Subject: start controller for our diesel generator sets

We build standby generator sets and need a panel-mounted automatic controller. It starts and stops the engine, shows what the generator is doing, and shuts the set down on a fault. We expect to take 20,000 a year. It is a middle-priced product: it must not look or feel cheap, but it competes on price.

It goes into our cabinet doors from the front. They are 1.5 to 5 mm sheet with a 174 x 126 mm cutout, and we will drill no other holes. The bezel must be the 192 x 144 mm size of DIN 43700 and stand no more than 10 mm proud. Behind the door we have 75 mm, with the wiring connected, and fixings may reach 20 mm beyond the cutout. One person fits it, so keep it under 800 g complete.

Operators wear gloves. Stop, auto, manual, test and start need touch areas at least 15 mm across; breaker, mute and scroll may be smaller. None should need more than 10 N. We want a lit display and nine lamps: one for each of those five commands, two for the state of the supply and two for alarms. People will lean a thumb on the display, say 100 N. Two of our companies sell the sets, so the name on the front must be easy to change.

The sets stand outdoors, from -10 to 50 °C, next to a vibrating engine. The front must reach IP65 and the case must be flame class V-0.

About 40 wires of up to 2.5 mm² arrive at the unit. We must be able to swap it without undoing them, and nobody should be able to connect the generator's 240 V phases where the battery belongs. Fitters push connectors with 100 N and tug them with 75 N.

It runs from a 12 or 24 V engine battery, 9 to 30 V, and must not reset during cranking. We need five switched outputs of 2 A at 24 V DC, and a USB port at the back for settings.

# The design

**What the door and the fitter ask for**

The door fixes the outline: a body that passes 174 x 126 mm behind a 192 x 144 mm bezel. I make the body 173 x 125 mm, which leaves 0.5 mm a side in the cutout and a flange overhang of 9.5 mm all round. The seal, its stop and the clamping force have to live in that overhang.

The mechanical loads are a 100 N push and a 75 N pull on a connector, 100 N on the display, and the clamping force, which stays on for years.

**Forty wires that come off together**

Pluggable screw terminals let the unit be swapped with its wires still in the plugs. Plugs of 3.81 mm pitch would save width, but they are generally made for thinner wire than 2.5 mm². At 5.08 mm pitch, 40 ways in one row take 203 mm, more than the cutout. So there are two rows, one along each long edge, each with a 12-way and a 10-way plug: 44 ways in all. With their flanges the two plugs of a row take 26 x 5.08 = 132 mm.

Wires leave sideways, parallel to the door, so they need no bending room behind the plugs. Captive M2.5 flange screws hold the plugs against vibration. Coding keys keep the mains plug out of the battery row.

The generator's phases and neutral share one 10-way plug in the far row, which comes ready wired. Its ways are phase, empty, phase, empty, phase, neutral, empty, and three for battery-side wires. The screws of the first seven are tightened and their holes filled with epoxy, so nobody handles a loose phase wire at the unit or uses an empty way.

**Two boards, 26 mm apart**

One board would be cheaper. But the LCD lies flat on its board from y = 0 to 54 mm, and the far terminal row is at y = 49 mm, so the terminal pins would come up under the LCD. It would also bring the mains up to the keypad.

I use two FR4 boards, 1.6 mm thick. The display board carries the LCD, switches and LEDs. The main board carries terminals, supply and relays. The 26 mm between them is for the relays and the reservoir capacitors, which aren't in the model yet, and a 2 x 7 header and socket join them.

The posts enter the socket 5.5 mm before the main board seats, where nobody can see them. Two 3 mm pegs on the housing therefore enter the board at full diameter 7.1 mm before it seats and steer it in.

Four 1,500 µF capacitors behind a series diode are meant to carry the logic through cranking. The diode stops them draining back into the battery. The five outputs are relay contacts, and each output is rated 3 A at 30 V DC.

The fuse in the battery lead must pass 5 x 2 = 10 A, so alone it would let a fault on one output overheat its 3 A contact. Each output therefore has its own 3 A fuse, which 2 A loads to two thirds. The five lie on the main board in a row 46 mm long, beside the near terminals.

**A front without holes**

Separate push buttons and lamp lenses would make 17 openings to seal. One clear polyester film, 0.254 mm thick, covers keys, lamps and window instead, on a 0.4 mm double-sided adhesive spacer. The narrowest glued path is 2.4 mm, above the window.

A printed membrane keypad would need a tail and a connector through the face. Eight tactile switches on the display board need neither; their stems reach up under embossed keys. Each key has 0.25 mm of gap and 0.25 mm of switch travel, a 0.5 mm stroke. The switch ends the stroke with its stem still 0.4 mm above the housing's face, which is the reserve for tolerances.

The five main keys are 18.5 x 17.5 mm. Mute and scroll are 13 mm square and breaker is 13 x 10 mm. The small keys get 1.5 mm of unglued film around them, because a short span of film is stiffer.

The name goes on its own strip in a frame on the rim, so a change of name leaves the overlay alone.

**A thumb on the display**

The window is a 2 mm acrylic pane, 75 x 49 mm, on a ledge round a 67 x 43 mm opening. Under 100 N at its centre it bows about 0.17 x 100 x 43² / (3000 x 2³) = 1.3 mm. The LCD is 3 mm behind it. A foam frame, squeezed from 2 to 1.35 mm, presses the LCD onto its board and keeps dust out. The pane has 0.3 mm of play a side; from 20 to 50 °C it grows 75 x 0.00007 x 30 = 0.16 mm in all.

**Clamping without drilling**

Moulded snap latches would need no tools, but they have one grip length and the doors differ by 3.5 mm. I use four loose steel clamps, two on each long side. Each hooks into two slots in the body, and an M4 x 40 screw through it bears on the back of the door. A nut locks the screw.

At 0.15 N m a screw gives about 0.15 / (0.2 x 0.004) = 190 N, so four give 760 N. The soft EPDM sponge gasket needs only about 110 N (3,640 mm² at some 0.03 MPa). Left alone, the screws would crush it. So it sits in a groove 4.1 mm deep, and the flange's skirt meets the door when the 6 mm sponge is squeezed by 32%.

Each hook bears on about 2 x 3.2 mm of plastic: 95 / 6.4 = 15 MPa. That needs the wall thickened locally to 4.2 mm; the plain wall there is 2.4 mm and would carry more than twice the pressure, with creep to follow. Whether 15 MPa is low enough for years at 50 °C is to be tested.

**The case and the pull on a plug**

Die-cast aluminium would be stiffer. But the front face and rear plate alone hold about 100 cm³, and aluminium of the same thickness would add some 150 g there, taking the unit past 800 g. PC-ABS of class V-0 also insulates.

A push on a plug goes through the main board into four pillars and into ribs along the walls. A pull goes into the cover. A flat 2.2 mm cover, taken as a beam 124 mm wide over the 154 mm between screws, would bow about 20 mm under 75 N. So its middle is a pan 8 mm deep, and a rail beside each terminal row backs the board.

**How the pieces are made at 20,000 a year**

- Housing and cover are injection moulded. The housing has 0.75° of draft outside and 0.5° inside, and one slide for each row of clamp slots. The cover opens straight, with every opening along the pull.
- The overlay is formed hot, then trimmed on a router. That asks for shallow, sloped embossing.
- Spacer, name strip, gasket and cushion are cut on steel-rule dies, with round corners.
- The window is laser cut from hard-coated sheet.
- The clamp is stamped in a progressive die, tapped and zinc plated: one thickness, with bend radii.
- The boards are etched, drilled and populated by machine; leaded parts are soldered afterwards.
- LCD, LEDs, switches, fuses, terminals, connectors, screws and nuts are bought.

**Order of assembly**

1. Bond the window into the housing and stick the cushion behind its ledge.
2. Screw in the soldered display board from behind with eight screws, which squeezes the cushion.
3. Join overlay and spacer, stick them on, and add the name strip.
4. Slide the main board down the pegs.
5. Fit the cover. Its lug enters a notch, so it seats one way round only. Four screws clamp cover and board to the pillars.
6. Stick in the gasket, fit the plugs and pack the clamps.

**Check against the brief**

- Cutout and bezel: met, 173 x 125 mm body and 192 x 144 mm bezel.
- Proud of the door: met, 8.5 of 10 mm.
- Depth behind the door: met, 63 of 75 mm with plugs, measured from the door's front face.
- Reach of the fixings: met, 12 of 20 mm, from the body.
- Door of 1.5 to 5 mm: met for the clamps, which take 0.8 to 6 mm.
- Mass: about 700 of 800 g, an estimate to be confirmed by weighing.
- Wiring: 41 usable ways for 2.5 mm², on plugs, against about 40 wires; the exact number of wires is to be checked.
- Phases kept off the battery terminals: met for a whole plug, by the coding, and for a single wire as long as the mains plug comes ready wired, since a loose phase wire could be screwed into the wrong plug. That adds a cable set to each generator set, and its length is to be agreed.
- Key size: met, 17 mm (at least 15) across the raised pad of a main key, the short way. The stem is only under its centre, so a press at the pad's edge is to be tested. Key force: to be tested; I estimate 4 to 8 N, with breaker the stiffest.
- Display, lamps and changeable name: met, by a backlit LCD, nine LEDs and a separate strip.
- USB: the cover has its 12 x 10 mm opening; the socket is still to be drawn.
- Plug and display loads: to be tested.
- IP65, temperature and vibration: to be tested.
- V-0: the case resin's listing must be checked at the thinnest sections, 1.2 mm. The acrylic window isn't V-0; if the buyer counts it as case, it must become V-0 polycarbonate.
- Supply: designed for 8 to 35 V; riding through cranking is to be tested.
- Outputs: met by rating, 3 A at 30 V DC against 2 A at 24 V DC; contact life on solenoids is to be tested.
- Phases: 240 V to neutral is within the terminals' 300 V, but three phases have 415 V between them, too much for neighbouring ways. So one way stays empty between phases, which takes two, and a third between the mains wires and any battery-side wire in their plug, since that side can be touched at the USB port. That leaves 44 - 3 = 41 for about 40 wires; the insulation across the empty ways is still to be tested.
- Cost: not costed; to be worked out before release.

The weak spots stay open. The short sides have no clamps, so a thin door bows away from the gasket there; I estimate that below about 1.2 mm the squeeze drops under 25%. Nothing but the fitter limits the clamp torque, so fitters need a preset torque driver, or the clamp must yield first. The 0.5 mm key stroke is short and must be tried with gloves. USB is not isolated from the battery; the main board needs an isolator. The output fuses are soldered, so a blown one sends the unit for repair; whether that will do is a question for the buyer. They break 300 A at 32 V DC; that the wiring keeps a dead short below that is to be tested.

The ready-wired mains plug, the empty ways beside the phases and the output fuses guard against shock or fire, so the controller can't be released without them.

design.py (build123d, millimetres) builds the pieces and their assembly, and ends with product, the parts list, where each made piece names the folder of its shop programs. Its other words: bodies: what moves as one, the first standing still; joins: how the copies of a body hold; joints: a tree, each at 0 in the pose drawn; flexible: thin and springy; order: each copy with the way it comes from, and how far; show: about six seconds of the product at work; beside: lies by the product; part_of: the larger machine; yearly: how many are made in a year; spec: the ratings, loads, sizes and flows of such a product.

FILE: design.py
from math import radians, tan

from build123d import *


# Terminals: pluggable screw terminals of 5.08 pitch with threaded flanges
PITCH = 5.08
PLUG_H, PLUG_FRONT, PLUG_BACK = 17, 7.5, 5
HEADER_H, HEADER_FRONT, HEADER_BACK = 12, 4.8, 3.8
TONGUE_W, TONGUE_H, EAR_H = 6, 8, 7.5
PIN_D, PIN_HOLE, LOCK_D, LOCK_SEAT = 1.2, 1.4, 2.5, 13
CAGE_SIZE, CAGE_AT = (3.4, 5, 5.4), (0, -2.6, 7.1)
ROW_Y, ROW_X = 49, {12: -36, 10: 41}
ROW_TURNS = (0, 180)  # the far row

# Housing
FLANGE_W, FLANGE_L, FLANGE_T, FLANGE_R, CHAMFER, LAND, BLEND = 192, 144, 8.5, 7, 2.2, 0.2, 1  # bezel size of DIN 43700
BODY_W, BODY_L, BODY_R = 173, 125, 5  # for a door cutout of 174 x 126, which is smaller than the standard's
DEPTH, REAR_Z, COVER_H, SEAM = 47.5, 24, 3.7, 0.3
RIM_W, RIM_H, RIM_CORNER, RIM_R = 8, 2, 4, 2
NAME_W, NAME_L, NAME_R, NAME_Y, NAME_SINK, NAME_FRAME = 90, 11, 1, 62, 0.4, (96, 15)
NAME_CORE_Y, NAME_CORE_L = 57.8, 3.2
SLOT_W, SLOT_H, SLOT_Z, SLOT_PITCH, CLAMP_X = 2.5, 5, 49, 19, 45
WALL, FACE_T, SKIRT_T, GROOVE_DEPTH = 2, 3, 2.2, 4.1
DRAFT, BODY_DRAFT, RIB_DRAFT = 1, 0.75, 0.5
RIB_T, RIB_Y, RIB_PITCH = 1.2, 56.8, 30
PILLAR_D, PILLAR_GRID = 6, (154, 106)
BOSS_D, PILOT_D, BOSS_PILOT, PILLAR_PILOT, SCREW_HOLE = 6, 2.4, 9.3, 11, 3.2
BOSSES = [(side * x, y) for x, y in ((60, -42), (12, -22), (46, 3), (46, 50)) for side in (-1, 1)]
SLOT_WALL, SLOT_PAD_W, SLOT_PAD_Z = 4.2, 5, 41  # the wall is thickened inside round each slot
PEG_D, PEG_HOLE, PEG_Z, PEG_TIP, PEG_TAPER = 3, 3.5, 23.5, 2.5, 20  # two pegs steer the main board before its posts meet the socket
PEGS = [(side * 75, 33) for side in (-1, 1)]

# Cover
COVER_T, COVER_EDGE, LIP_T, LIP_PLAY, WELL_D, WELL_DEPTH = 2.2, 2, 1.2, 0.2, 6.2, 2.8
HUMP_W, HUMP_L, HUMP_H, HUMP_R = 160, 84, 8, 6  # stiffens the cover against the pull on a plug
RAIL_W, RAIL_Y = 144, 43.4
LUG_X, LUG_W, LUG_H = 25, 6, 2  # enters a notch in the far wall, so that the cover seats one way round only
USB_AT, USB_OPENING = (4, -30), (12, 10)  # for a mini-B socket

# Front
FILM_T, SPACER_T, FILM_PLAY = 0.254, 0.4, 0.3  # 10 mil polyester on a double-sided adhesive spacer
KEY_RISE, PAD_RISE, KEY_SLOPE, KEY_R = 0.5, 0.3, 35, 2
KEY_FREE = 1.5  # unglued film round the small keys keeps them light
KEY_GAP, SWITCH_TRAVEL = 0.25, 0.25  # a key's stroke is their sum, and ends 0.4 above the housing's face
KEY_PITCH, KEY_Y, KEY_W, KEY_L, KEY_DISC, SIDE_KEY_W, SIDE_YS = 24.25, -42.5, 18.5, 17.5, 15, 13, (37.5, 16)
MODE_KEYS = {name: ((k - 2) * KEY_PITCH, KEY_Y, KEY_W, KEY_L) for k, name in enumerate(("stop", "auto", "manual", "test", "start"))}
SMALL_KEYS = {"breaker": (-KEY_PITCH, -9.4, SIDE_KEY_W, 10),
              "mute": (2 * KEY_PITCH, SIDE_YS[1], SIDE_KEY_W, SIDE_KEY_W),
              "scroll": (2 * KEY_PITCH, SIDE_YS[0], SIDE_KEY_W, SIDE_KEY_W)}
KEYS = MODE_KEYS | SMALL_KEYS  # x, y, width, length
KEY_PLACES = [key[:2] for key in KEYS.values()]
MODE_LAMP_Y, LINE_LAMP_Y, ALARM_LAMP_X = -29.3, -19.3, -51.7
LAMPS = ([(x, MODE_LAMP_Y) for x, *_ in MODE_KEYS.values()] + [(-k * KEY_PITCH, LINE_LAMP_Y) for k in (2, 1)]
         + [(ALARM_LAMP_X, y) for y in SIDE_YS])
SINGLE_LAMPS = [lamp for lamp in LAMPS if lamp[1] != MODE_LAMP_Y and lamp[0] != KEYS["breaker"][0]]  # with no key beside them
BLISTER_D, BLISTER_H, LAMP_BAND = 4.5, 0.5, 7.5
LAMP_COLOURS = ("red", "yellow", "yellow", "yellow", "green", "green", "green", "yellow", "red")
LED_D, LED_H, LED_SPACER, LED_HOLE, LEAD_W, LEAD_HOLE = 3, 5.2, (4, 6), 4, 0.5, 0.9  # each LED stands on a spacer and reaches up under its blister
WINDOW_Y, WINDOW_W, WINDOW_L, WINDOW_R, VIEW_W, VIEW_L = 27, 72, 47, 1.5, 67, 43
PANE_W, PANE_L, PANE_T, PANE_PLAY = 75, 49, 2, 0.3
SEAT_DEPTH, LEDGE_T = 2.3, 1.7  # room for 0.1 of adhesive under a pane that is 0.2 too thick

# Electronics
BOARD_T, MAIN_SIZE, DISPLAY_SIZE, BOARD_R = 1.6, (166, 118), (128, 111), 3
LCD_SIZE, LCD_PINS, LCD_PIN_Y = (80, 54, 6), 9, -25
CUSHION_T, CUSHION_OPENING = 2, (69, 45)  # a foam frame, squeezed by a third, holds the LCD down and keeps dust out
SWITCH_W, SWITCH_BODY, SWITCH_H, STEM_D, SWITCH_LEGS = 6, 3.6, 12, 3.5, (6.5, 4.5)
LINK_AT, LINK_ROWS, LINK_PITCH, SOCKET_H, POST_W, POST_HOLE = (48, -12), 7, 2.54, 8.5, 0.64, 1
OUTPUTS, FUSE_SIZE, FUSE_AT, FUSE_PITCH = 5, (6.1, 2.7, 2.7), (-36, -38), 10  # one fuse for each output

# Gasket and clamps
GASKET_T, GASKET_W = 6, 6  # soft EPDM sponge (ASTM D1056 2A1), squeezed to the depth of its groove by about 110 N
CLAMP_T, CLAMP_R, CLAMP_DEPTH, CLAMP_H, CORNER_R = 2, 2, 12, 25, 1
HOOK_Z, HOOK_NECK, HOOK_NOSE, HOOK_W, HOOK_R = 17, 2.7, 2, 3, 0.4
RELIEF_W, RELIEF_H = 0.9, 0.5  # clears the slot's sharp inner edge
HOOK_GRIP = 0.1  # the wall is sprung by this between heel, nose and horn, so a loose clamp stays on
JACK_D, JACK_PITCH, JACK_L, JACK_Y, COLLAR_H = 4, 0.7, 40, 6, 1.3  # bears on the back of a door 0.8 to 6 thick, at 0.15 N m
NUT_AF, NUT_H = 7, 3.2  # ISO 4032 lock nut
PACKED_AT, PACKED_PITCH = (0, 110, CLAMP_DEPTH), 26

# Levels and places that follow
TOP_Z = REAR_Z + DEPTH
FACE_Z, PARTING_Z, FLANGE_Z = TOP_Z - RIM_H, TOP_Z - CHAMFER, TOP_Z - FLANGE_T
GROOVE_Z, UNDER_Z, SEAM_Z = FLANGE_Z + GROOVE_DEPTH, FACE_Z - FACE_T, REAR_Z + COVER_H + SEAM
MAIN_Z = PLUG_H + HEADER_H
MAIN_TOP = MAIN_Z + BOARD_T
FILM_Z, LEDGE_Z = FACE_Z + SPACER_T, FACE_Z - SEAT_DEPTH - LEDGE_T
DISPLAY_TOP = FILM_Z + KEY_RISE - KEY_GAP - SWITCH_H
DISPLAY_Z = DISPLAY_TOP - BOARD_T
SEAM_INSET = (GROOVE_Z - SEAM_Z) * tan(radians(BODY_DRAFT))
SLOT_FLOOR = SLOT_Z - SLOT_H / 2
SLOT_PAD_Y = BODY_L / 2 - (GROOVE_Z - SLOT_FLOOR) * tan(radians(BODY_DRAFT)) - SLOT_WALL + (SLOT_FLOOR - SLOT_PAD_Z) * tan(radians(RIB_DRAFT))
PILLARS = [(place.position.X, place.position.Y) for place in GridLocations(*PILLAR_GRID, 2, 2)]
SLOT_XS = [clamp + hook * SLOT_PITCH / 2 for clamp in (-CLAMP_X, CLAMP_X) for hook in (-1, 1)]
TERMINALS = {ways: [Rot(Z=turn) * Pos(x, -ROW_Y) for turn in ROW_TURNS] for ways, x in ROW_X.items()}
LOW, HIGH = ((Align.CENTER, Align.CENTER, end) for end in (Align.MIN, Align.MAX))


def level(z):
    return Plane.XY.offset(z)


def edges_at(part, z):
    return part.edges().filter_by(Plane.XY).filter_by_position(Axis.Z, z - 0.01, z + 0.01)


def body_outline(inset):
    RectangleRounded(BODY_W - 2 * inset, BODY_L - 2 * inset, BODY_R - inset)


def poles(ways):
    return GridLocations(PITCH, 0, ways, 1)


def ears(ways):
    return GridLocations((ways + 1) * PITCH, 0, 2, 1)


def link_posts():
    return GridLocations(LINK_PITCH, LINK_PITCH, LINK_ROWS, 2)


def led_leads():
    return GridLocations(LINK_PITCH, 0, 2, 1)


def lcd_pins():
    return [(place.position.X, LCD_PIN_Y) for place in GridLocations(LINK_PITCH, 0, LCD_PINS, 1)]


def face_outline(inset=0):
    """The sunken face inside the rim, which steps round the name strip's frame."""
    with BuildSketch(mode=Mode.PRIVATE) as face:
        Rectangle(FLANGE_W - 2 * RIM_W, FLANGE_L - 2 * RIM_W)
        chamfer(face.vertices(), RIM_CORNER)
        with Locations((0, NAME_Y)):
            Rectangle(*NAME_FRAME, mode=Mode.SUBTRACT)
        fillet(face.vertices(), RIM_R)
        if inset:
            offset(amount=-inset)
    return face.sketch


def front_openings():
    """Window seat, and holes for the stems and LEDs."""
    with BuildPart(mode=Mode.PRIVATE) as openings:
        with BuildSketch(level(FACE_Z)), Locations((0, WINDOW_Y)):
            RectangleRounded(PANE_W + 2 * PANE_PLAY, PANE_L + 2 * PANE_PLAY, WINDOW_R + PANE_PLAY)
        extrude(amount=-SEAT_DEPTH, taper=DRAFT)
        with BuildSketch(level(FACE_Z)), Locations((0, WINDOW_Y)):
            RectangleRounded(VIEW_W, VIEW_L, WINDOW_R)
        extrude(amount=LEDGE_Z - FACE_Z, taper=RIB_DRAFT)
        with BuildSketch(level(FACE_Z)):
            with Locations(*KEY_PLACES):
                Circle(STEM_D / 2 + 0.5)
            with Locations(*LAMPS):
                Circle(LED_HOLE / 2)
        extrude(amount=-FACE_T, taper=RIB_DRAFT)
    return openings.part


def clamp_slots(side, reach):
    """The four slots of one long wall, carried on outward by reach."""
    start = SLOT_PAD_Y - 0.3
    with BuildPart(mode=Mode.PRIVATE) as slots:
        with BuildSketch(Plane.XZ.offset(-side * start)), Locations(*[(x, SLOT_Z) for x in SLOT_XS]):
            Rectangle(SLOT_W, SLOT_H)
        extrude(amount=-side * (BODY_L / 2 + reach - start), taper=-DRAFT)
    return slots.part


def make_housing():
    with BuildPart() as housing:
        # Flange: chamfered rim, skirt and gasket groove
        with BuildSketch(level(PARTING_Z)):
            RectangleRounded(FLANGE_W - 2 * LAND, FLANGE_L - 2 * LAND, FLANGE_R - LAND)
        extrude(amount=CHAMFER, taper=45)
        fillet(housing.edges().group_by(Axis.Z)[-1], BLEND)
        with BuildSketch(level(PARTING_Z)):
            RectangleRounded(FLANGE_W, FLANGE_L, FLANGE_R)
        extrude(amount=FLANGE_Z - PARTING_Z, taper=DRAFT)
        with BuildSketch(level(FLANGE_Z)):
            RectangleRounded(FLANGE_W - 2 * SKIRT_T, FLANGE_L - 2 * SKIRT_T, FLANGE_R - SKIRT_T)
        extrude(amount=GROOVE_DEPTH, taper=DRAFT, mode=Mode.SUBTRACT)
        # Body
        with BuildSketch(level(GROOVE_Z)):
            body_outline(0)
        extrude(amount=SEAM_Z - GROOVE_Z, taper=BODY_DRAFT)
        with BuildSketch(level(SEAM_Z)):
            body_outline(SEAM_INSET + WALL)
        extrude(amount=UNDER_Z - SEAM_Z, taper=RIB_DRAFT, mode=Mode.SUBTRACT)
        fillet(edges_at(housing, UNDER_Z), BLEND)
        # Sunken face, and the name strip's seat, cored from behind
        with BuildSketch(level(TOP_Z)):
            add(face_outline())
        extrude(amount=-RIM_H, taper=DRAFT, mode=Mode.SUBTRACT)
        with BuildSketch(level(TOP_Z)), Locations((0, NAME_Y)):
            RectangleRounded(NAME_W + 2 * FILM_PLAY, NAME_L + 2 * FILM_PLAY, NAME_R + FILM_PLAY)
        extrude(amount=-NAME_SINK, taper=DRAFT, mode=Mode.SUBTRACT)
        with BuildSketch(level(UNDER_Z - BLEND)), Locations((0, NAME_CORE_Y)):
            RectangleRounded(NAME_W, NAME_CORE_L, NAME_R)
        extrude(amount=BLEND + RIM_H, taper=DRAFT, mode=Mode.SUBTRACT)
        # Pillars and wall ribs bear on the main board, and pegs pass through it
        with BuildSketch(level(MAIN_TOP)):
            with Locations(*PILLARS):
                Circle(PILLAR_D / 2)
            with GridLocations(RIB_PITCH, 2 * RIB_Y + 2 * WALL, 4, 2):
                Rectangle(RIB_T, 2 * WALL)
            for x, y in PEGS:
                with Locations((x, y)):
                    Rectangle(BODY_W / 2 - WALL - abs(x), RIB_T, align=(Align.MIN if x > 0 else Align.MAX, Align.CENTER))
        extrude(amount=UNDER_Z + RIM_H - MAIN_TOP, taper=-RIB_DRAFT)
        with BuildSketch(level(PEG_Z)) as pegs, Locations(*PEGS):
            Circle(PEG_D / 2)
        extrude(amount=UNDER_Z - PEG_Z, taper=-RIB_DRAFT)
        extrude(pegs.sketch, amount=-PEG_TIP, taper=PEG_TAPER)
        # Pads behind the slots
        with BuildSketch(level(SLOT_PAD_Z)), Locations(*[(x, side * (SLOT_PAD_Y + WALL * 0.75)) for x in SLOT_XS for side in (-1, 1)]):
            Rectangle(SLOT_PAD_W, WALL * 1.5)
        extrude(amount=UNDER_Z + RIM_H - SLOT_PAD_Z, taper=-RIB_DRAFT)
        # Ledge under the pane, and bosses for the display board
        with BuildSketch(level(LEDGE_Z)), Locations((0, WINDOW_Y)):
            RectangleRounded(*LCD_SIZE[:2], WINDOW_R)
        extrude(amount=UNDER_Z - LEDGE_Z, taper=-DRAFT)
        with BuildSketch(level(DISPLAY_TOP)), Locations(*BOSSES):
            Circle(BOSS_D / 2)
        extrude(amount=UNDER_Z - DISPLAY_TOP, taper=-DRAFT)
        for z, places, depth in ((DISPLAY_TOP, BOSSES, BOSS_PILOT), (MAIN_TOP, PILLARS, PILLAR_PILOT)):
            with BuildSketch(level(z)), Locations(*places):
                Circle(PILOT_D / 2)
            extrude(amount=depth, taper=RIB_DRAFT, mode=Mode.SUBTRACT)
        with BuildSketch(level(SEAM_Z)), Locations((LUG_X, BODY_L / 2)):  # notch for the cover's lug
            Rectangle(LUG_W + 4 * LIP_PLAY, 4 * WALL)
        extrude(amount=LUG_H, taper=DRAFT, mode=Mode.SUBTRACT)
        add([front_openings(), clamp_slots(-1, 1), clamp_slots(1, 1)], mode=Mode.SUBTRACT)
    return housing.part


def rear_openings():
    """Terminal and USB openings, and the wells for the screw heads."""
    with BuildPart(mode=Mode.PRIVATE) as openings:
        with BuildSketch(level(REAR_Z)):
            for ways, places in TERMINALS.items():
                with Locations(*places), Locations((0, (HEADER_BACK - HEADER_FRONT) / 2)):
                    RectangleRounded((ways + 2) * PITCH + 1, HEADER_FRONT + HEADER_BACK + 1, 0.6)
        extrude(amount=COVER_T, taper=DRAFT)
        with BuildSketch(level(REAR_Z - HUMP_H)), Locations(USB_AT):
            RectangleRounded(*USB_OPENING, 1)
        extrude(amount=COVER_T, taper=DRAFT)
        with BuildSketch(level(REAR_Z)), Locations(*PILLARS):
            Circle(WELL_D / 2)
        extrude(amount=WELL_DEPTH, taper=DRAFT)
    return openings.part


def hump(inset):
    """The raised middle of the cover, or with an inset the room inside it."""
    with BuildPart(mode=Mode.PRIVATE) as raised:
        with BuildSketch(level(REAR_Z + inset)):
            RectangleRounded(HUMP_W - 2 * inset, HUMP_L - 2 * inset, HUMP_R - inset)
        extrude(amount=-HUMP_H, taper=2 * DRAFT)
        fillet(raised.edges().group_by(Axis.Z)[0], COVER_T + BLEND - inset)
    return raised.part


def make_cover():
    with BuildPart() as cover:
        with BuildSketch(level(REAR_Z + COVER_H)):
            body_outline(SEAM_INSET)
        extrude(amount=-COVER_H, taper=DRAFT)
        fillet(cover.edges().group_by(Axis.Z)[0], COVER_EDGE)
        # The lip centres the cover and props the housing's walls
        with BuildSketch(level(REAR_Z + COVER_H)):
            body_outline(SEAM_INSET + WALL + LIP_PLAY)
        extrude(amount=MAIN_Z - REAR_Z - COVER_H, taper=DRAFT)
        with BuildSketch(level(REAR_Z + COVER_H)), Locations((LUG_X, BODY_L / 2 - SEAM_INSET - LIP_PLAY)):
            Rectangle(LUG_W, WALL + 2 * LIP_PLAY, align=(Align.CENTER, Align.MAX))
        extrude(amount=LUG_H, taper=DRAFT)
        with BuildSketch(level(MAIN_Z)):
            body_outline(SEAM_INSET + WALL + LIP_PLAY + LIP_T)
        extrude(amount=REAR_Z + COVER_T - MAIN_Z, taper=DRAFT, mode=Mode.SUBTRACT)
        fillet(edges_at(cover, REAR_Z + COVER_T), BLEND)
        add(hump(0))
        add(hump(COVER_T), mode=Mode.SUBTRACT)
        # Screw bosses, and a rail that backs the board along each row of terminals
        with BuildSketch(level(MAIN_Z)):
            with Locations(*PILLARS):
                Circle(WELL_D / 2 + LIP_T)
            with GridLocations(0, 2 * RAIL_Y, 1, 2):
                Rectangle(RAIL_W, LIP_T)
        extrude(amount=REAR_Z + COVER_T - MAIN_Z, taper=-DRAFT)
        add(rear_openings(), mode=Mode.SUBTRACT)
        with Locations(*[(x, y, MAIN_Z) for x, y in PILLARS]):
            Hole(SCREW_HOLE / 2)
    return cover.part


def film_relief():
    """What is embossed: a blister over each lamp, square keys with a round centre, and plain small keys."""
    with BuildPart(mode=Mode.PRIVATE) as relief:
        with BuildSketch(Plane.XZ):
            with BuildLine():
                Polyline((0, BLISTER_H), (0, 0), (BLISTER_D / 2, 0))
                TangentArc((0, BLISTER_H), (BLISTER_D / 2, 0), tangent=(1, 0))
            make_face()
        blister = revolve(axis=Axis.Z, mode=Mode.PRIVATE)
        with Locations(*LAMPS):
            add(blister)
        for keys, rise in ((MODE_KEYS, PAD_RISE), (SMALL_KEYS, KEY_RISE)):
            with BuildSketch():
                for x, y, width, length in keys.values():
                    with Locations((x, y)):
                        RectangleRounded(width, length, KEY_R)
            extrude(amount=rise, taper=KEY_SLOPE)
        with BuildSketch(level(PAD_RISE)), Locations(*[key[:2] for key in MODE_KEYS.values()]):
            Circle(KEY_DISC / 2)
        extrude(amount=KEY_RISE - PAD_RISE, taper=KEY_SLOPE)
    return relief.part


def make_overlay():
    """One unbroken film seals keys, lamps and window."""
    relief = film_relief()
    with BuildPart() as overlay:
        with BuildSketch():
            add(face_outline(FILM_PLAY))
        extrude(amount=FILM_T)
        add(Pos(Z=FILM_T) * relief)
        add(relief, mode=Mode.SUBTRACT)
    return overlay.part


def spacer_openings():
    """Where the film stays free of adhesive, as (width, length, corner radius, x, y)."""
    openings = [(WINDOW_W, WINDOW_L, WINDOW_R, 0, WINDOW_Y)]
    for name, (x, y, width, length) in KEYS.items():
        free = 0 if name in MODE_KEYS else KEY_FREE
        far, near = LAMP_BAND if name in MODE_KEYS else free, LAMP_BAND if name == "breaker" else free
        openings.append((width + 2 * free, length + far + near, KEY_R, x, y + (far - near) / 2))
    return openings


def make_spacer():
    with BuildPart() as spacer:
        with BuildSketch():
            add(face_outline(FILM_PLAY))
            for width, length, radius, x, y in spacer_openings():
                with Locations((x, y)):
                    RectangleRounded(width, length, radius, mode=Mode.SUBTRACT)
            with Locations(*SINGLE_LAMPS):
                Circle(LED_HOLE / 2, mode=Mode.SUBTRACT)
        extrude(amount=SPACER_T)
    return spacer.part


def make_name_strip():
    with BuildPart() as strip:
        with BuildSketch():
            RectangleRounded(NAME_W, NAME_L, NAME_R)
        extrude(amount=FILM_T)
    return strip.part


def make_window():
    with BuildPart() as window:
        with BuildSketch():
            RectangleRounded(PANE_W, PANE_L, WINDOW_R)
        extrude(amount=PANE_T)
    return window.part


def make_cushion():
    with BuildPart() as cushion:
        with BuildSketch():
            RectangleRounded(*LCD_SIZE[:2], WINDOW_R)
            RectangleRounded(*CUSHION_OPENING, WINDOW_R, mode=Mode.SUBTRACT)
        extrude(amount=CUSHION_T)
    return cushion.part


def make_gasket():
    with BuildPart() as gasket:
        with BuildSketch():
            RectangleRounded(BODY_W + 2 * GASKET_W, BODY_L + 2 * GASKET_W, BODY_R + GASKET_W)
            RectangleRounded(BODY_W, BODY_L, BODY_R, mode=Mode.SUBTRACT)
        extrude(amount=GASKET_T)
    return gasket.part

def make_main_board():
    with BuildPart() as board:
        with BuildSketch():
            RectangleRounded(*MAIN_SIZE, BOARD_R)
            with Locations(*PILLARS):
                Circle(SCREW_HOLE / 2, mode=Mode.SUBTRACT)
            with Locations(*PEGS):
                Circle(PEG_HOLE / 2, mode=Mode.SUBTRACT)
            for ways, places in TERMINALS.items():
                with Locations(*places), poles(ways):
                    Circle(PIN_HOLE / 2, mode=Mode.SUBTRACT)
            with Locations(LINK_AT), link_posts():
                Circle(POST_HOLE / 2, mode=Mode.SUBTRACT)
        extrude(amount=BOARD_T)
    return board.part


def make_display_board():
    with BuildPart() as board:
        with BuildSketch():
            RectangleRounded(*DISPLAY_SIZE, BOARD_R)
            with Locations(*BOSSES):
                Circle(SCREW_HOLE / 2, mode=Mode.SUBTRACT)
            with Locations(*KEY_PLACES), GridLocations(*SWITCH_LEGS, 2, 2):
                Circle(POST_HOLE / 2, mode=Mode.SUBTRACT)
            with Locations(*LAMPS), led_leads():
                Circle(LEAD_HOLE / 2, mode=Mode.SUBTRACT)
            with Locations((0, WINDOW_Y)), Locations(*lcd_pins()):
                Circle(POST_HOLE / 2, mode=Mode.SUBTRACT)
            with Locations(LINK_AT), link_posts():
                Circle(POST_HOLE / 2, mode=Mode.SUBTRACT)
        extrude(amount=BOARD_T)
    return board.part

def hook_outline():
    """One cheek of the clamp, as (outward from the wall, height, corner radius): heel and horn lie on the wall, the nose behind it."""
    back, throat, neck, tip = CLAMP_DEPTH, HOOK_GRIP - SLOT_WALL, HOOK_Z + HOOK_NECK, HOOK_Z - HOOK_NOSE
    horn = [(back, 0, 0), (back, CLAMP_H / 2, CORNER_R), (back / 3, CLAMP_H, CORNER_R), (0, CLAMP_H, CORNER_R), (0, CLAMP_H - CLAMP_T, 0)]
    nose = [(HOOK_R, neck, HOOK_R), (throat - HOOK_W, neck, CORNER_R), (throat - HOOK_W, tip, CORNER_R), (throat, tip, HOOK_R)]
    relief = [(throat, HOOK_Z + RELIEF_H, HOOK_R), (throat + RELIEF_W, HOOK_Z + RELIEF_H, HOOK_R), (throat + RELIEF_W, HOOK_Z, 0)]
    return [*horn, *nose, *relief, (HOOK_R, HOOK_Z, HOOK_R), (0, CLAMP_R + CLAMP_T, 0), (0, 0, 0)]


def make_clamp():
    width = SLOT_PITCH + CLAMP_T
    with BuildPart() as clamp:
        with BuildSketch(Plane.XZ) as channel:
            Rectangle(width, CLAMP_H, align=(Align.CENTER, Align.MIN))
            fillet(channel.vertices().group_by(Axis.Y)[0], CLAMP_R + CLAMP_T)
            with Locations((0, CLAMP_T)):
                RectangleRounded(width - 2 * CLAMP_T, 2 * CLAMP_H, CLAMP_R, align=(Align.CENTER, Align.MIN), mode=Mode.SUBTRACT)
        extrude(amount=CLAMP_DEPTH, both=True)
        with BuildSketch(Plane.YZ) as cheek:
            Polygon(*[corner[:2] for corner in hook_outline()], align=None)
            for y, z, radius in hook_outline():
                if radius:
                    fillet(cheek.vertices().sort_by_distance((y, z))[0], radius)
        extrude(amount=width, both=True, mode=Mode.INTERSECT)
        with Locations((0, JACK_Y, CLAMP_T)):
            Cylinder((JACK_D + CLAMP_T) / 2, COLLAR_H, align=LOW)
            Cylinder(JACK_D / 2, CLAMP_H, mode=Mode.SUBTRACT)
    return clamp.part


# Bought parts
def make_plug(ways):
    front, band = -PLUG_FRONT, 13.2
    with BuildPart() as plug:
        with BuildSketch(Plane.YZ):
            Polygon((front, 0), (PLUG_BACK, 0), (PLUG_BACK, PLUG_H), (front - 0.5, PLUG_H), (front - 0.5, band), (front, band),
                    (front, 6), (front + 0.8, 2), (front, 1.6), align=None)
        extrude(amount=ways * PITCH / 2, both=True)
        fillet(edges_at(plug, 0).filter_by(Axis.Y), 1)
        with Locations((0, 0, PLUG_H - EAR_H)):
            Box((ways + 2) * PITCH, 2 * HEADER_BACK, EAR_H, align=LOW)
        with Locations((0, 0, PLUG_H)):
            Box(ways * PITCH - 0.4, TONGUE_W, TONGUE_H, align=LOW)
            with Locations((0, front + 0.8)), GridLocations((ways - 1.4) * PITCH, 0, 2, 1):  # latches
                Box(1.5, 2.6, 5, align=LOW)
        with poles(ways):
            with Locations(CAGE_AT):  # wire entry and screwdriver hole
                with Locations((0, 0), (0, -CAGE_SIZE[1])):
                    Box(*CAGE_SIZE, align=LOW, mode=Mode.SUBTRACT)
                Cylinder(1.7, CAGE_AT[2], align=HIGH, mode=Mode.SUBTRACT)
            with Locations((0, front, CAGE_AT[2])):  # lead-in under the entry, with a pointed rib
                Box(CAGE_SIZE[0] + 0.6, 1.2, 1.2, rotation=(45, 0, 0), mode=Mode.SUBTRACT)
                with Locations((0, 0.5, -0.5)):
                    Box(1, 1, 1, rotation=(0, 45, 0))
            with Locations((0, front, 15.5)):  # test slot
                Box(1.7, 2.4, 3, mode=Mode.SUBTRACT)
            with Locations((0, 0, PLUG_H)):  # fork contact
                Cylinder(PIN_D / 2, TONGUE_H, align=LOW, mode=Mode.SUBTRACT)
        with ears(ways):
            Cylinder(2, LOCK_SEAT, align=LOW, mode=Mode.SUBTRACT)
            Cylinder(LOCK_D / 2 + 0.15, PLUG_H, align=LOW, mode=Mode.SUBTRACT)
            with Locations((0, -HEADER_BACK, 11.2)):
                Box(0.9, 5, 0.9, mode=Mode.SUBTRACT)
    return plug.part


def make_cage():
    """One way's wire cage with its clamping screw."""
    with BuildPart() as cage:
        Box(*CAGE_SIZE, align=LOW)
        with Locations((0, -0.5, 0.6)):
            Box(2.4, CAGE_SIZE[1], 3, align=LOW, mode=Mode.SUBTRACT)
        Cylinder(1.6, 5, align=HIGH)
        with Locations((0, 0, -5)):
            Box(0.6, 4, 1.6, mode=Mode.SUBTRACT)
    return cage.part


def make_header(ways):
    with BuildPart() as header:
        with Locations((0, (HEADER_BACK - HEADER_FRONT) / 2, PLUG_H)):
            Box((ways + 2) * PITCH, HEADER_FRONT + HEADER_BACK, HEADER_H, align=LOW)
        with Locations((0, 0, PLUG_H)):
            Box(ways * PITCH, TONGUE_W + 0.3, TONGUE_H + 0.3, align=LOW, mode=Mode.SUBTRACT)
            with ears(ways):
                Cylinder(LOCK_D / 2, TONGUE_H, align=LOW, mode=Mode.SUBTRACT)
            with poles(ways):
                with Locations((0, -HEADER_FRONT)):  # coding notch
                    Cylinder(1.2, 4, rotation=(90, 0, 0), mode=Mode.SUBTRACT)
                with Locations((0, 0, 1.5)):
                    Cylinder(PIN_D / 2, HEADER_H + 2, align=LOW)
    return header.part


def make_flange_screw():
    with BuildPart() as screw:
        Cylinder(1.9, 2.2, align=LOW)
        with Locations((0, 0, 2.2)):
            Box(0.6, 4, 1.6, mode=Mode.SUBTRACT)
        with Locations((0, 0, -10)):
            Cylinder(LOCK_D / 2, 10, align=LOW)
    return screw.part


def make_lcd():
    with BuildPart() as lcd:
        Box(*LCD_SIZE, align=LOW)
        with Locations(*lcd_pins()):
            Box(POST_W, POST_W, 6)
    return lcd.part


def make_led():
    with BuildPart() as led:
        Cylinder(LED_D / 2, LED_SPACER[1] + LED_H, align=LOW)
        fillet(led.edges().sort_by(Axis.Z)[-1], LED_D / 2 - 0.1)
        Cylinder(LED_SPACER[0] / 2, LED_SPACER[1], align=LOW)
        with led_leads():
            Box(LEAD_W, LEAD_W, 6)
    return led.part


def make_switch():
    with BuildPart() as switch:
        Box(SWITCH_W, SWITCH_W, SWITCH_BODY, align=LOW)
        with Locations((0, 0, SWITCH_BODY)):
            Hole(STEM_D / 2 + 0.05, 1.5 + SWITCH_TRAVEL)
        with GridLocations(*SWITCH_LEGS, 2, 2), Locations((0, 0, -0.75)):
            Box(POST_W, POST_W, 4.5)
    return switch.part


def make_stem():
    with BuildPart() as stem:
        with Locations((0, 0, SWITCH_BODY - 1.5)):
            Cylinder(STEM_D / 2, SWITCH_H - SWITCH_BODY + 1.5, align=LOW)
    return stem.part


def make_stacker():
    reach = DISPLAY_Z - SOCKET_H - MAIN_TOP
    with BuildPart() as stacker:
        with Locations((0, 0, 0), (0, 0, reach - 3)):
            Box(LINK_ROWS * LINK_PITCH, 2 * LINK_PITCH, 2.5, align=LOW)
        with link_posts(), Locations((0, 0, -3)):
            Box(POST_W, POST_W, reach + 8.5, align=LOW)
    return stacker.part


def make_socket():
    with BuildPart() as socket:
        Box(LINK_ROWS * LINK_PITCH, 2 * LINK_PITCH, SOCKET_H, align=LOW)
        with link_posts():
            Box(POST_W, POST_W, 6.5, align=LOW, mode=Mode.SUBTRACT)
            with Locations((0, 0, SOCKET_H)):
                Box(POST_W, POST_W, 3, align=LOW)
    return socket.part


def make_fuse():
    with BuildPart() as fuse:
        Box(*FUSE_SIZE, align=LOW)
    return fuse.part


def make_screw(d, length, head_d, head_h):
    with BuildPart() as screw:
        Cylinder(head_d / 2, head_h, align=LOW)
        fillet(screw.edges().sort_by(Axis.Z)[-1], head_h / 2)
        with Locations((0, 0, head_h)):
            for turn in (0, 90):
                Box(d, d / 4, head_h, rotation=(0, 0, turn), mode=Mode.SUBTRACT)
        with Locations((0, 0, -length)):
            Cylinder(d / 2, length, align=LOW)
    return screw.part


def make_nut():
    with BuildPart() as nut:
        with BuildSketch():
            RegularPolygon(NUT_AF / 2, 6, major_radius=False)
            Circle(JACK_D / 2, mode=Mode.SUBTRACT)
        extrude(amount=NUT_H)
    return nut.part


if __name__ == "__main__":
    FLIP = Rot(X=180)
    switch, stem, clamp, flange_screw = make_switch(), make_stem(), make_clamp(), make_flange_screw()
    plugs, headers = {ways: make_plug(ways) for ways in ROW_X}, {ways: make_header(ways) for ways in ROW_X}
    board_screw, cover_screw, jack_screw = make_screw(2.9, 9.5, 5.5, 2.4), make_screw(2.9, 13, 5.5, 2.4), make_screw(JACK_D, JACK_L, 8, 3.1)
    cage, nut, led, fuse = make_cage(), make_nut(), make_led(), make_fuse()
    leds = {colour: [Pos(*at, DISPLAY_TOP) * led for at, own in zip(LAMPS, LAMP_COLOURS) if own == colour] for colour in LAMP_COLOURS}
    cages = {ways: [place * pole * Pos(CAGE_AT) * cage for place in places for pole in poles(ways)] for ways, places in TERMINALS.items()}
    locks = [place * ear for ways, places in TERMINALS.items() for place in places for ear in ears(ways)]
    packed = [place * Pos(PACKED_AT) * Rot(Z=180) * Rot(X=-90) for place in GridLocations(PACKED_PITCH, 0, len(SLOT_XS), 1)]
    assembly = Compound(children=[
        Pos() * make_housing(),  # Housing-1
        Pos() * make_cover(),  # Cover-1
        Pos(Z=FACE_Z) * make_spacer(),  # Spacer-1
        Pos(Z=FILM_Z) * make_overlay(),  # Overlay-1
        Pos(0, NAME_Y, TOP_Z - NAME_SINK) * make_name_strip(),  # Name strip-1
        Pos(0, WINDOW_Y, FACE_Z - SEAT_DEPTH) * make_window(),  # Window-1
        Pos(0, WINDOW_Y, LEDGE_Z - CUSHION_T) * make_cushion(),  # LCD cushion-1
        Pos(Z=GROOVE_Z - GASKET_T) * make_gasket(),  # Gasket-1
        Pos(Z=DISPLAY_Z) * make_display_board(),  # Display board-1
        Pos(0, WINDOW_Y, DISPLAY_TOP) * make_lcd(),  # LCD-1
        *leds["red"],  # Red LED
        *leds["yellow"],  # Yellow LED
        *leds["green"],  # Green LED
        *[Pos(x, y, DISPLAY_TOP) * switch for x, y in KEY_PLACES],  # Key switch
        *[Pos(x, y, DISPLAY_TOP) * stem for x, y in KEY_PLACES],  # Switch stem
        Pos(*LINK_AT, DISPLAY_Z - SOCKET_H) * make_socket(),  # Socket-1
        *[Pos(x, y, DISPLAY_Z) * FLIP * board_screw for x, y in BOSSES],  # Board screw
        Pos(Z=MAIN_Z) * make_main_board(),  # Main board-1
        Pos(*LINK_AT, MAIN_TOP) * make_stacker(),  # Stacking header-1
        *[Pos(*FUSE_AT, MAIN_TOP) * place * fuse for place in GridLocations(FUSE_PITCH, 0, OUTPUTS, 1)],  # Output fuse
        *[place * headers[12] for place in TERMINALS[12]],  # Header 12
        *[place * headers[10] for place in TERMINALS[10]],  # Header 10
        *[Pos(x, y, REAR_Z + WELL_DEPTH) * FLIP * cover_screw for x, y in PILLARS],  # Cover screw
        *[place * plugs[12] for place in TERMINALS[12]],  # Plug 12
        *[place * plugs[10] for place in TERMINALS[10]],  # Plug 10
        *cages[12],  # Cage 12
        *cages[10],  # Cage 10
        *[place * Pos(Z=LOCK_SEAT) * FLIP * flange_screw for place in locks],  # Flange screw
        *[place * clamp for place in packed],  # Clamp
        *[place * Pos(0, JACK_Y, -6) * FLIP * jack_screw for place in packed],  # Jacking screw
        *[place * Pos(0, JACK_Y, -NUT_H) * nut for place in packed],  # Lock nut
    ])


def copies(name, count):
    return [f"{name}-{k + 1}" for k in range(count)]


BELOW, ABOVE = [0, 0, -1], [0, 0, 1]
RESIN, BLACK, GREEN = "PC-ABS V0", "#3c3d3f plastic", "#6fbf73 plastic"
SWITCH = "tactile switch 6 x 6 x 12, 1.6 N, 0.25 travel"
# Coding keys, which are not drawn, keep the mains plug out of the battery row; its wires and the epoxy over its screws are not drawn either
PLUG = "screw terminal plug {} ways, 5.08 pitch, flanged, coded, 300 V 12 A"
CAGES = [copy for ways in ROW_X for copy in copies(f"Cage {ways}", 2 * ways)]
LED_NAMES = {colour: f"{colour.title()} LED" for colour in LAMP_COLOURS}
LEDS = [copy for colour, name in LED_NAMES.items() for copy in copies(name, LAMP_COLOURS.count(colour))]
SWITCHES, STEMS = copies("Key switch", len(KEYS)), copies("Switch stem", len(KEYS))
FUSES = copies("Output fuse", OUTPUTS)
HEADERS, PLUGS = ([copy for ways in ROW_X for copy in copies(f"{kind} {ways}", 2)] for kind in ("Header", "Plug"))
CLAMPS, JACKS, NUTS = (copies(name, len(SLOT_XS)) for name in ("Clamp", "Jacking screw", "Lock nut"))

product = {
    "name": "Generator controller",
    "yearly": 20000,
    "part_of": "generator control cabinet",
    "pieces": {
        "Housing": {"folder": "housing", "material": RESIN, "finish": BLACK},
        "Cover": {"folder": "cover", "material": RESIN, "finish": BLACK},
        "Overlay": {"folder": "overlay", "material": "PET", "finish": "clear", "flexible": True},
        "Spacer": {"folder": "spacer", "material": "PET", "finish": "#424246 plastic"},
        "Name strip": {"folder": "name_strip", "material": "PET", "finish": "#a8e0f8 plastic"},
        "Window": {"folder": "window", "material": "acrylic", "finish": "clear"},
        "LCD cushion": {"folder": "lcd_cushion", "material": "foam", "finish": "light grey rubber"},
        "Gasket": {"folder": "gasket", "material": "foam", "finish": "black rubber"},  # closed-cell EPDM sponge
        # The boards' green is solder mask, and apart from the output fuses their soldered small parts are in their layouts only
        "Display board": {"folder": "display_board", "material": "FR4", "finish": "green plastic"},
        "Main board": {"folder": "main_board", "material": "FR4", "finish": "green plastic"},
        "Clamp": {"folder": "clamp", "material": "mild steel S235", "finish": "zinc steel",
                  "threads": [{"male": False, "d": JACK_D, "pitch": JACK_PITCH, "from": [0, JACK_Y, 0], "to": [0, JACK_Y, CLAMP_T + COLLAR_H]}]},
        "LCD": {"bought": "graphic LCD module 128 x 64, 80 x 54, 3.3 V, yellow-green LED backlight 2.1 V 60 mA", "material": "glass", "finish": "#c4c6c0 plastic", "grams": 35},
        **{name: {"bought": f"{colour} LED, 3 mm, water-clear, 2 V 20 mA, on a 6 mm spacer", "finish": "clear", "grams": 0.2} for colour, name in LED_NAMES.items()},
        "Key switch": {"bought": SWITCH, "finish": "black plastic", "grams": 0.3},
        "Switch stem": {"bought": SWITCH, "finish": "black plastic", "grams": 0.1},
        "Socket": {"bought": "pin socket 2 x 7, 2.54 pitch", "finish": "black plastic", "grams": 1},
        "Stacking header": {"bought": "stacking pin header 2 x 7, 2.54 pitch", "finish": "black plastic", "grams": 2},
        "Output fuse": {"bought": "surface-mount fuse 3 A, 6.1 x 2.7, breaks 300 A at 32 V DC", "finish": "#e6e4dc plastic", "grams": 0.1},
        **{f"Header {ways}": {"bought": f"terminal header {ways} ways, 5.08 pitch, threaded flanges, coded, 300 V 12 A", "material": "PA6 V0", "finish": GREEN, "grams": ways / 2,
                              "threads": [{"male": False, "d": LOCK_D, "pitch": 0.45, "from": [ear.position.X, 0, PLUG_H], "to": [ear.position.X, 0, PLUG_H + TONGUE_H]} for ear in ears(ways)]}
           for ways in ROW_X},
        **{f"Plug {ways}": {"bought": PLUG.format(ways), "material": "PA6 V0", "finish": GREEN, "grams": 0.8 * ways} for ways in ROW_X},
        **{f"Cage {ways}": {"bought": PLUG.format(ways), "material": "mild steel S235", "finish": "dark steel", "grams": 1} for ways in ROW_X},
        "Flange screw": {"bought": "captive flange screw M2.5 x 10", "material": "mild steel S235", "finish": "zinc steel",
                         "threads": [{"male": True, "d": LOCK_D, "pitch": 0.45, "from": [0, 0, 0], "to": [0, 0, -10]}]},
        "Board screw": {"bought": "TAPPING 2.9x9.5"},
        "Cover screw": {"bought": "TAPPING 2.9x13"},
        "Jacking screw": {"bought": f"ISO7045 M{JACK_D}x{JACK_L}"},
        "Lock nut": {"bought": f"ISO4032 M{JACK_D}"},
    },
    "bodies": {"case": ["Housing-1"], **{f"{name} stem": [stem] for name, stem in zip(KEYS, STEMS)}},
    # Spacer, name strip and foams are self-adhesive, and the window is bonded; no bond line is drawn
    "joins": [["Overlay-1", "Spacer-1", "glue"],
              *[[copy, "Housing-1", "glue"] for copy in ["Spacer-1", "Name strip-1", "Window-1", "LCD cushion-1", "Gasket-1"]],
              *[[copy, "Display board-1", "solder"] for copy in ["LCD-1", "Socket-1", *SWITCHES, *LEDS]],
              *[[copy, "Main board-1", "solder"] for copy in ["Stacking header-1", *FUSES, *HEADERS]]],
    "joints": [{"name": name, "type": "slide", "on": "case", "moves": f"{name} stem", "at": [x, y, FACE_Z], "axis": BELOW, "range": [0, SWITCH_TRAVEL]}
               for name, (x, y, *_) in KEYS.items()],
    "beside": CLAMPS + JACKS + NUTS,  # in use they hook into the slots and hold the unit in its door
    "order": [
        {"put": ["Housing-1"]},
        {"put": ["Window-1"], "from": ABOVE, "travel": 15},
        {"put": ["LCD cushion-1"], "from": BELOW, "travel": 50},
        {"group": "display", "steps": [
            {"put": ["Display board-1"]},
            {"put": ["LCD-1", *LEDS, *SWITCHES, *STEMS], "from": ABOVE, "travel": 15},
            {"put": ["Socket-1"], "from": BELOW, "travel": 15}]},
        {"put": ["@display"], "from": BELOW, "travel": 50},
        {"put": copies("Board screw", len(BOSSES)), "from": BELOW, "travel": 45},
        {"group": "keypad", "steps": [{"put": ["Spacer-1"]}, {"put": ["Overlay-1"], "from": ABOVE, "travel": 15}]},
        {"put": ["@keypad"], "from": ABOVE, "travel": 15},
        {"put": ["Name strip-1"], "from": ABOVE, "travel": 15},
        {"group": "main", "steps": [
            {"put": ["Main board-1"]},
            {"put": ["Stacking header-1", *FUSES], "from": ABOVE, "travel": 15},
            {"put": HEADERS, "from": BELOW, "travel": 15}]},
        {"put": ["@main"], "from": BELOW, "travel": 35},
        {"put": ["Cover-1"], "from": BELOW, "travel": 20},
        {"put": copies("Cover screw", len(PILLARS)), "from": BELOW, "travel": 25},
        {"put": ["Gasket-1"], "from": BELOW, "travel": 55},
        {"put": PLUGS + CAGES, "from": BELOW, "travel": 15},
        {"put": copies("Flange screw", 2 * len(PLUGS)), "from": BELOW, "travel": 25},  # captive in the plugs and only tightened here
        {"put": CLAMPS, "from": ABOVE, "travel": 30},
        *[{"group": jack, "steps": [{"put": [jack]}, {"put": [nut], "from": [0, -1, 0], "travel": JACK_L}]} for jack, nut in zip(JACKS, NUTS)],
        *[{"put": [f"@{jack}"], "from": [0, 1, 0], "travel": JACK_L} for jack in JACKS],
    ],
    "show": [{"move": {"manual": SWITCH_TRAVEL}, "seconds": 0.5}, {"move": {"manual": 0}, "seconds": 0.5},
             {"move": {"start": SWITCH_TRAVEL}, "seconds": 0.5}, {"light": True, "seconds": 0.5}, {"move": {"start": 0}, "seconds": 0.5},
             {"move": {"breaker": SWITCH_TRAVEL}, "seconds": 0.5}, {"move": {"breaker": 0}, "seconds": 0.5},
             {"move": {"scroll": SWITCH_TRAVEL}, "seconds": 0.5}, {"move": {"scroll": 0}, "seconds": 0.5},
             {"move": {"stop": SWITCH_TRAVEL}, "seconds": 0.5}, {"light": False, "seconds": 0.5}, {"move": {"stop": 0}, "seconds": 0.5}],
    # It runs on 8 to 35 V DC and senses up to 300 V AC; it is IP65 only from the front, when clamped in its door
    "spec": {"volts": 12, "watts": 3, "size": [FLANGE_W, None, TOP_Z], "grams": 700,
             "loads": [{"on": "Plug 12-1", "newtons": 100, "way": ABOVE}, {"on": "Plug 12-2", "newtons": 75, "way": BELOW},
                       {"on": "Window-1", "newtons": 100, "way": BELOW}]},
}
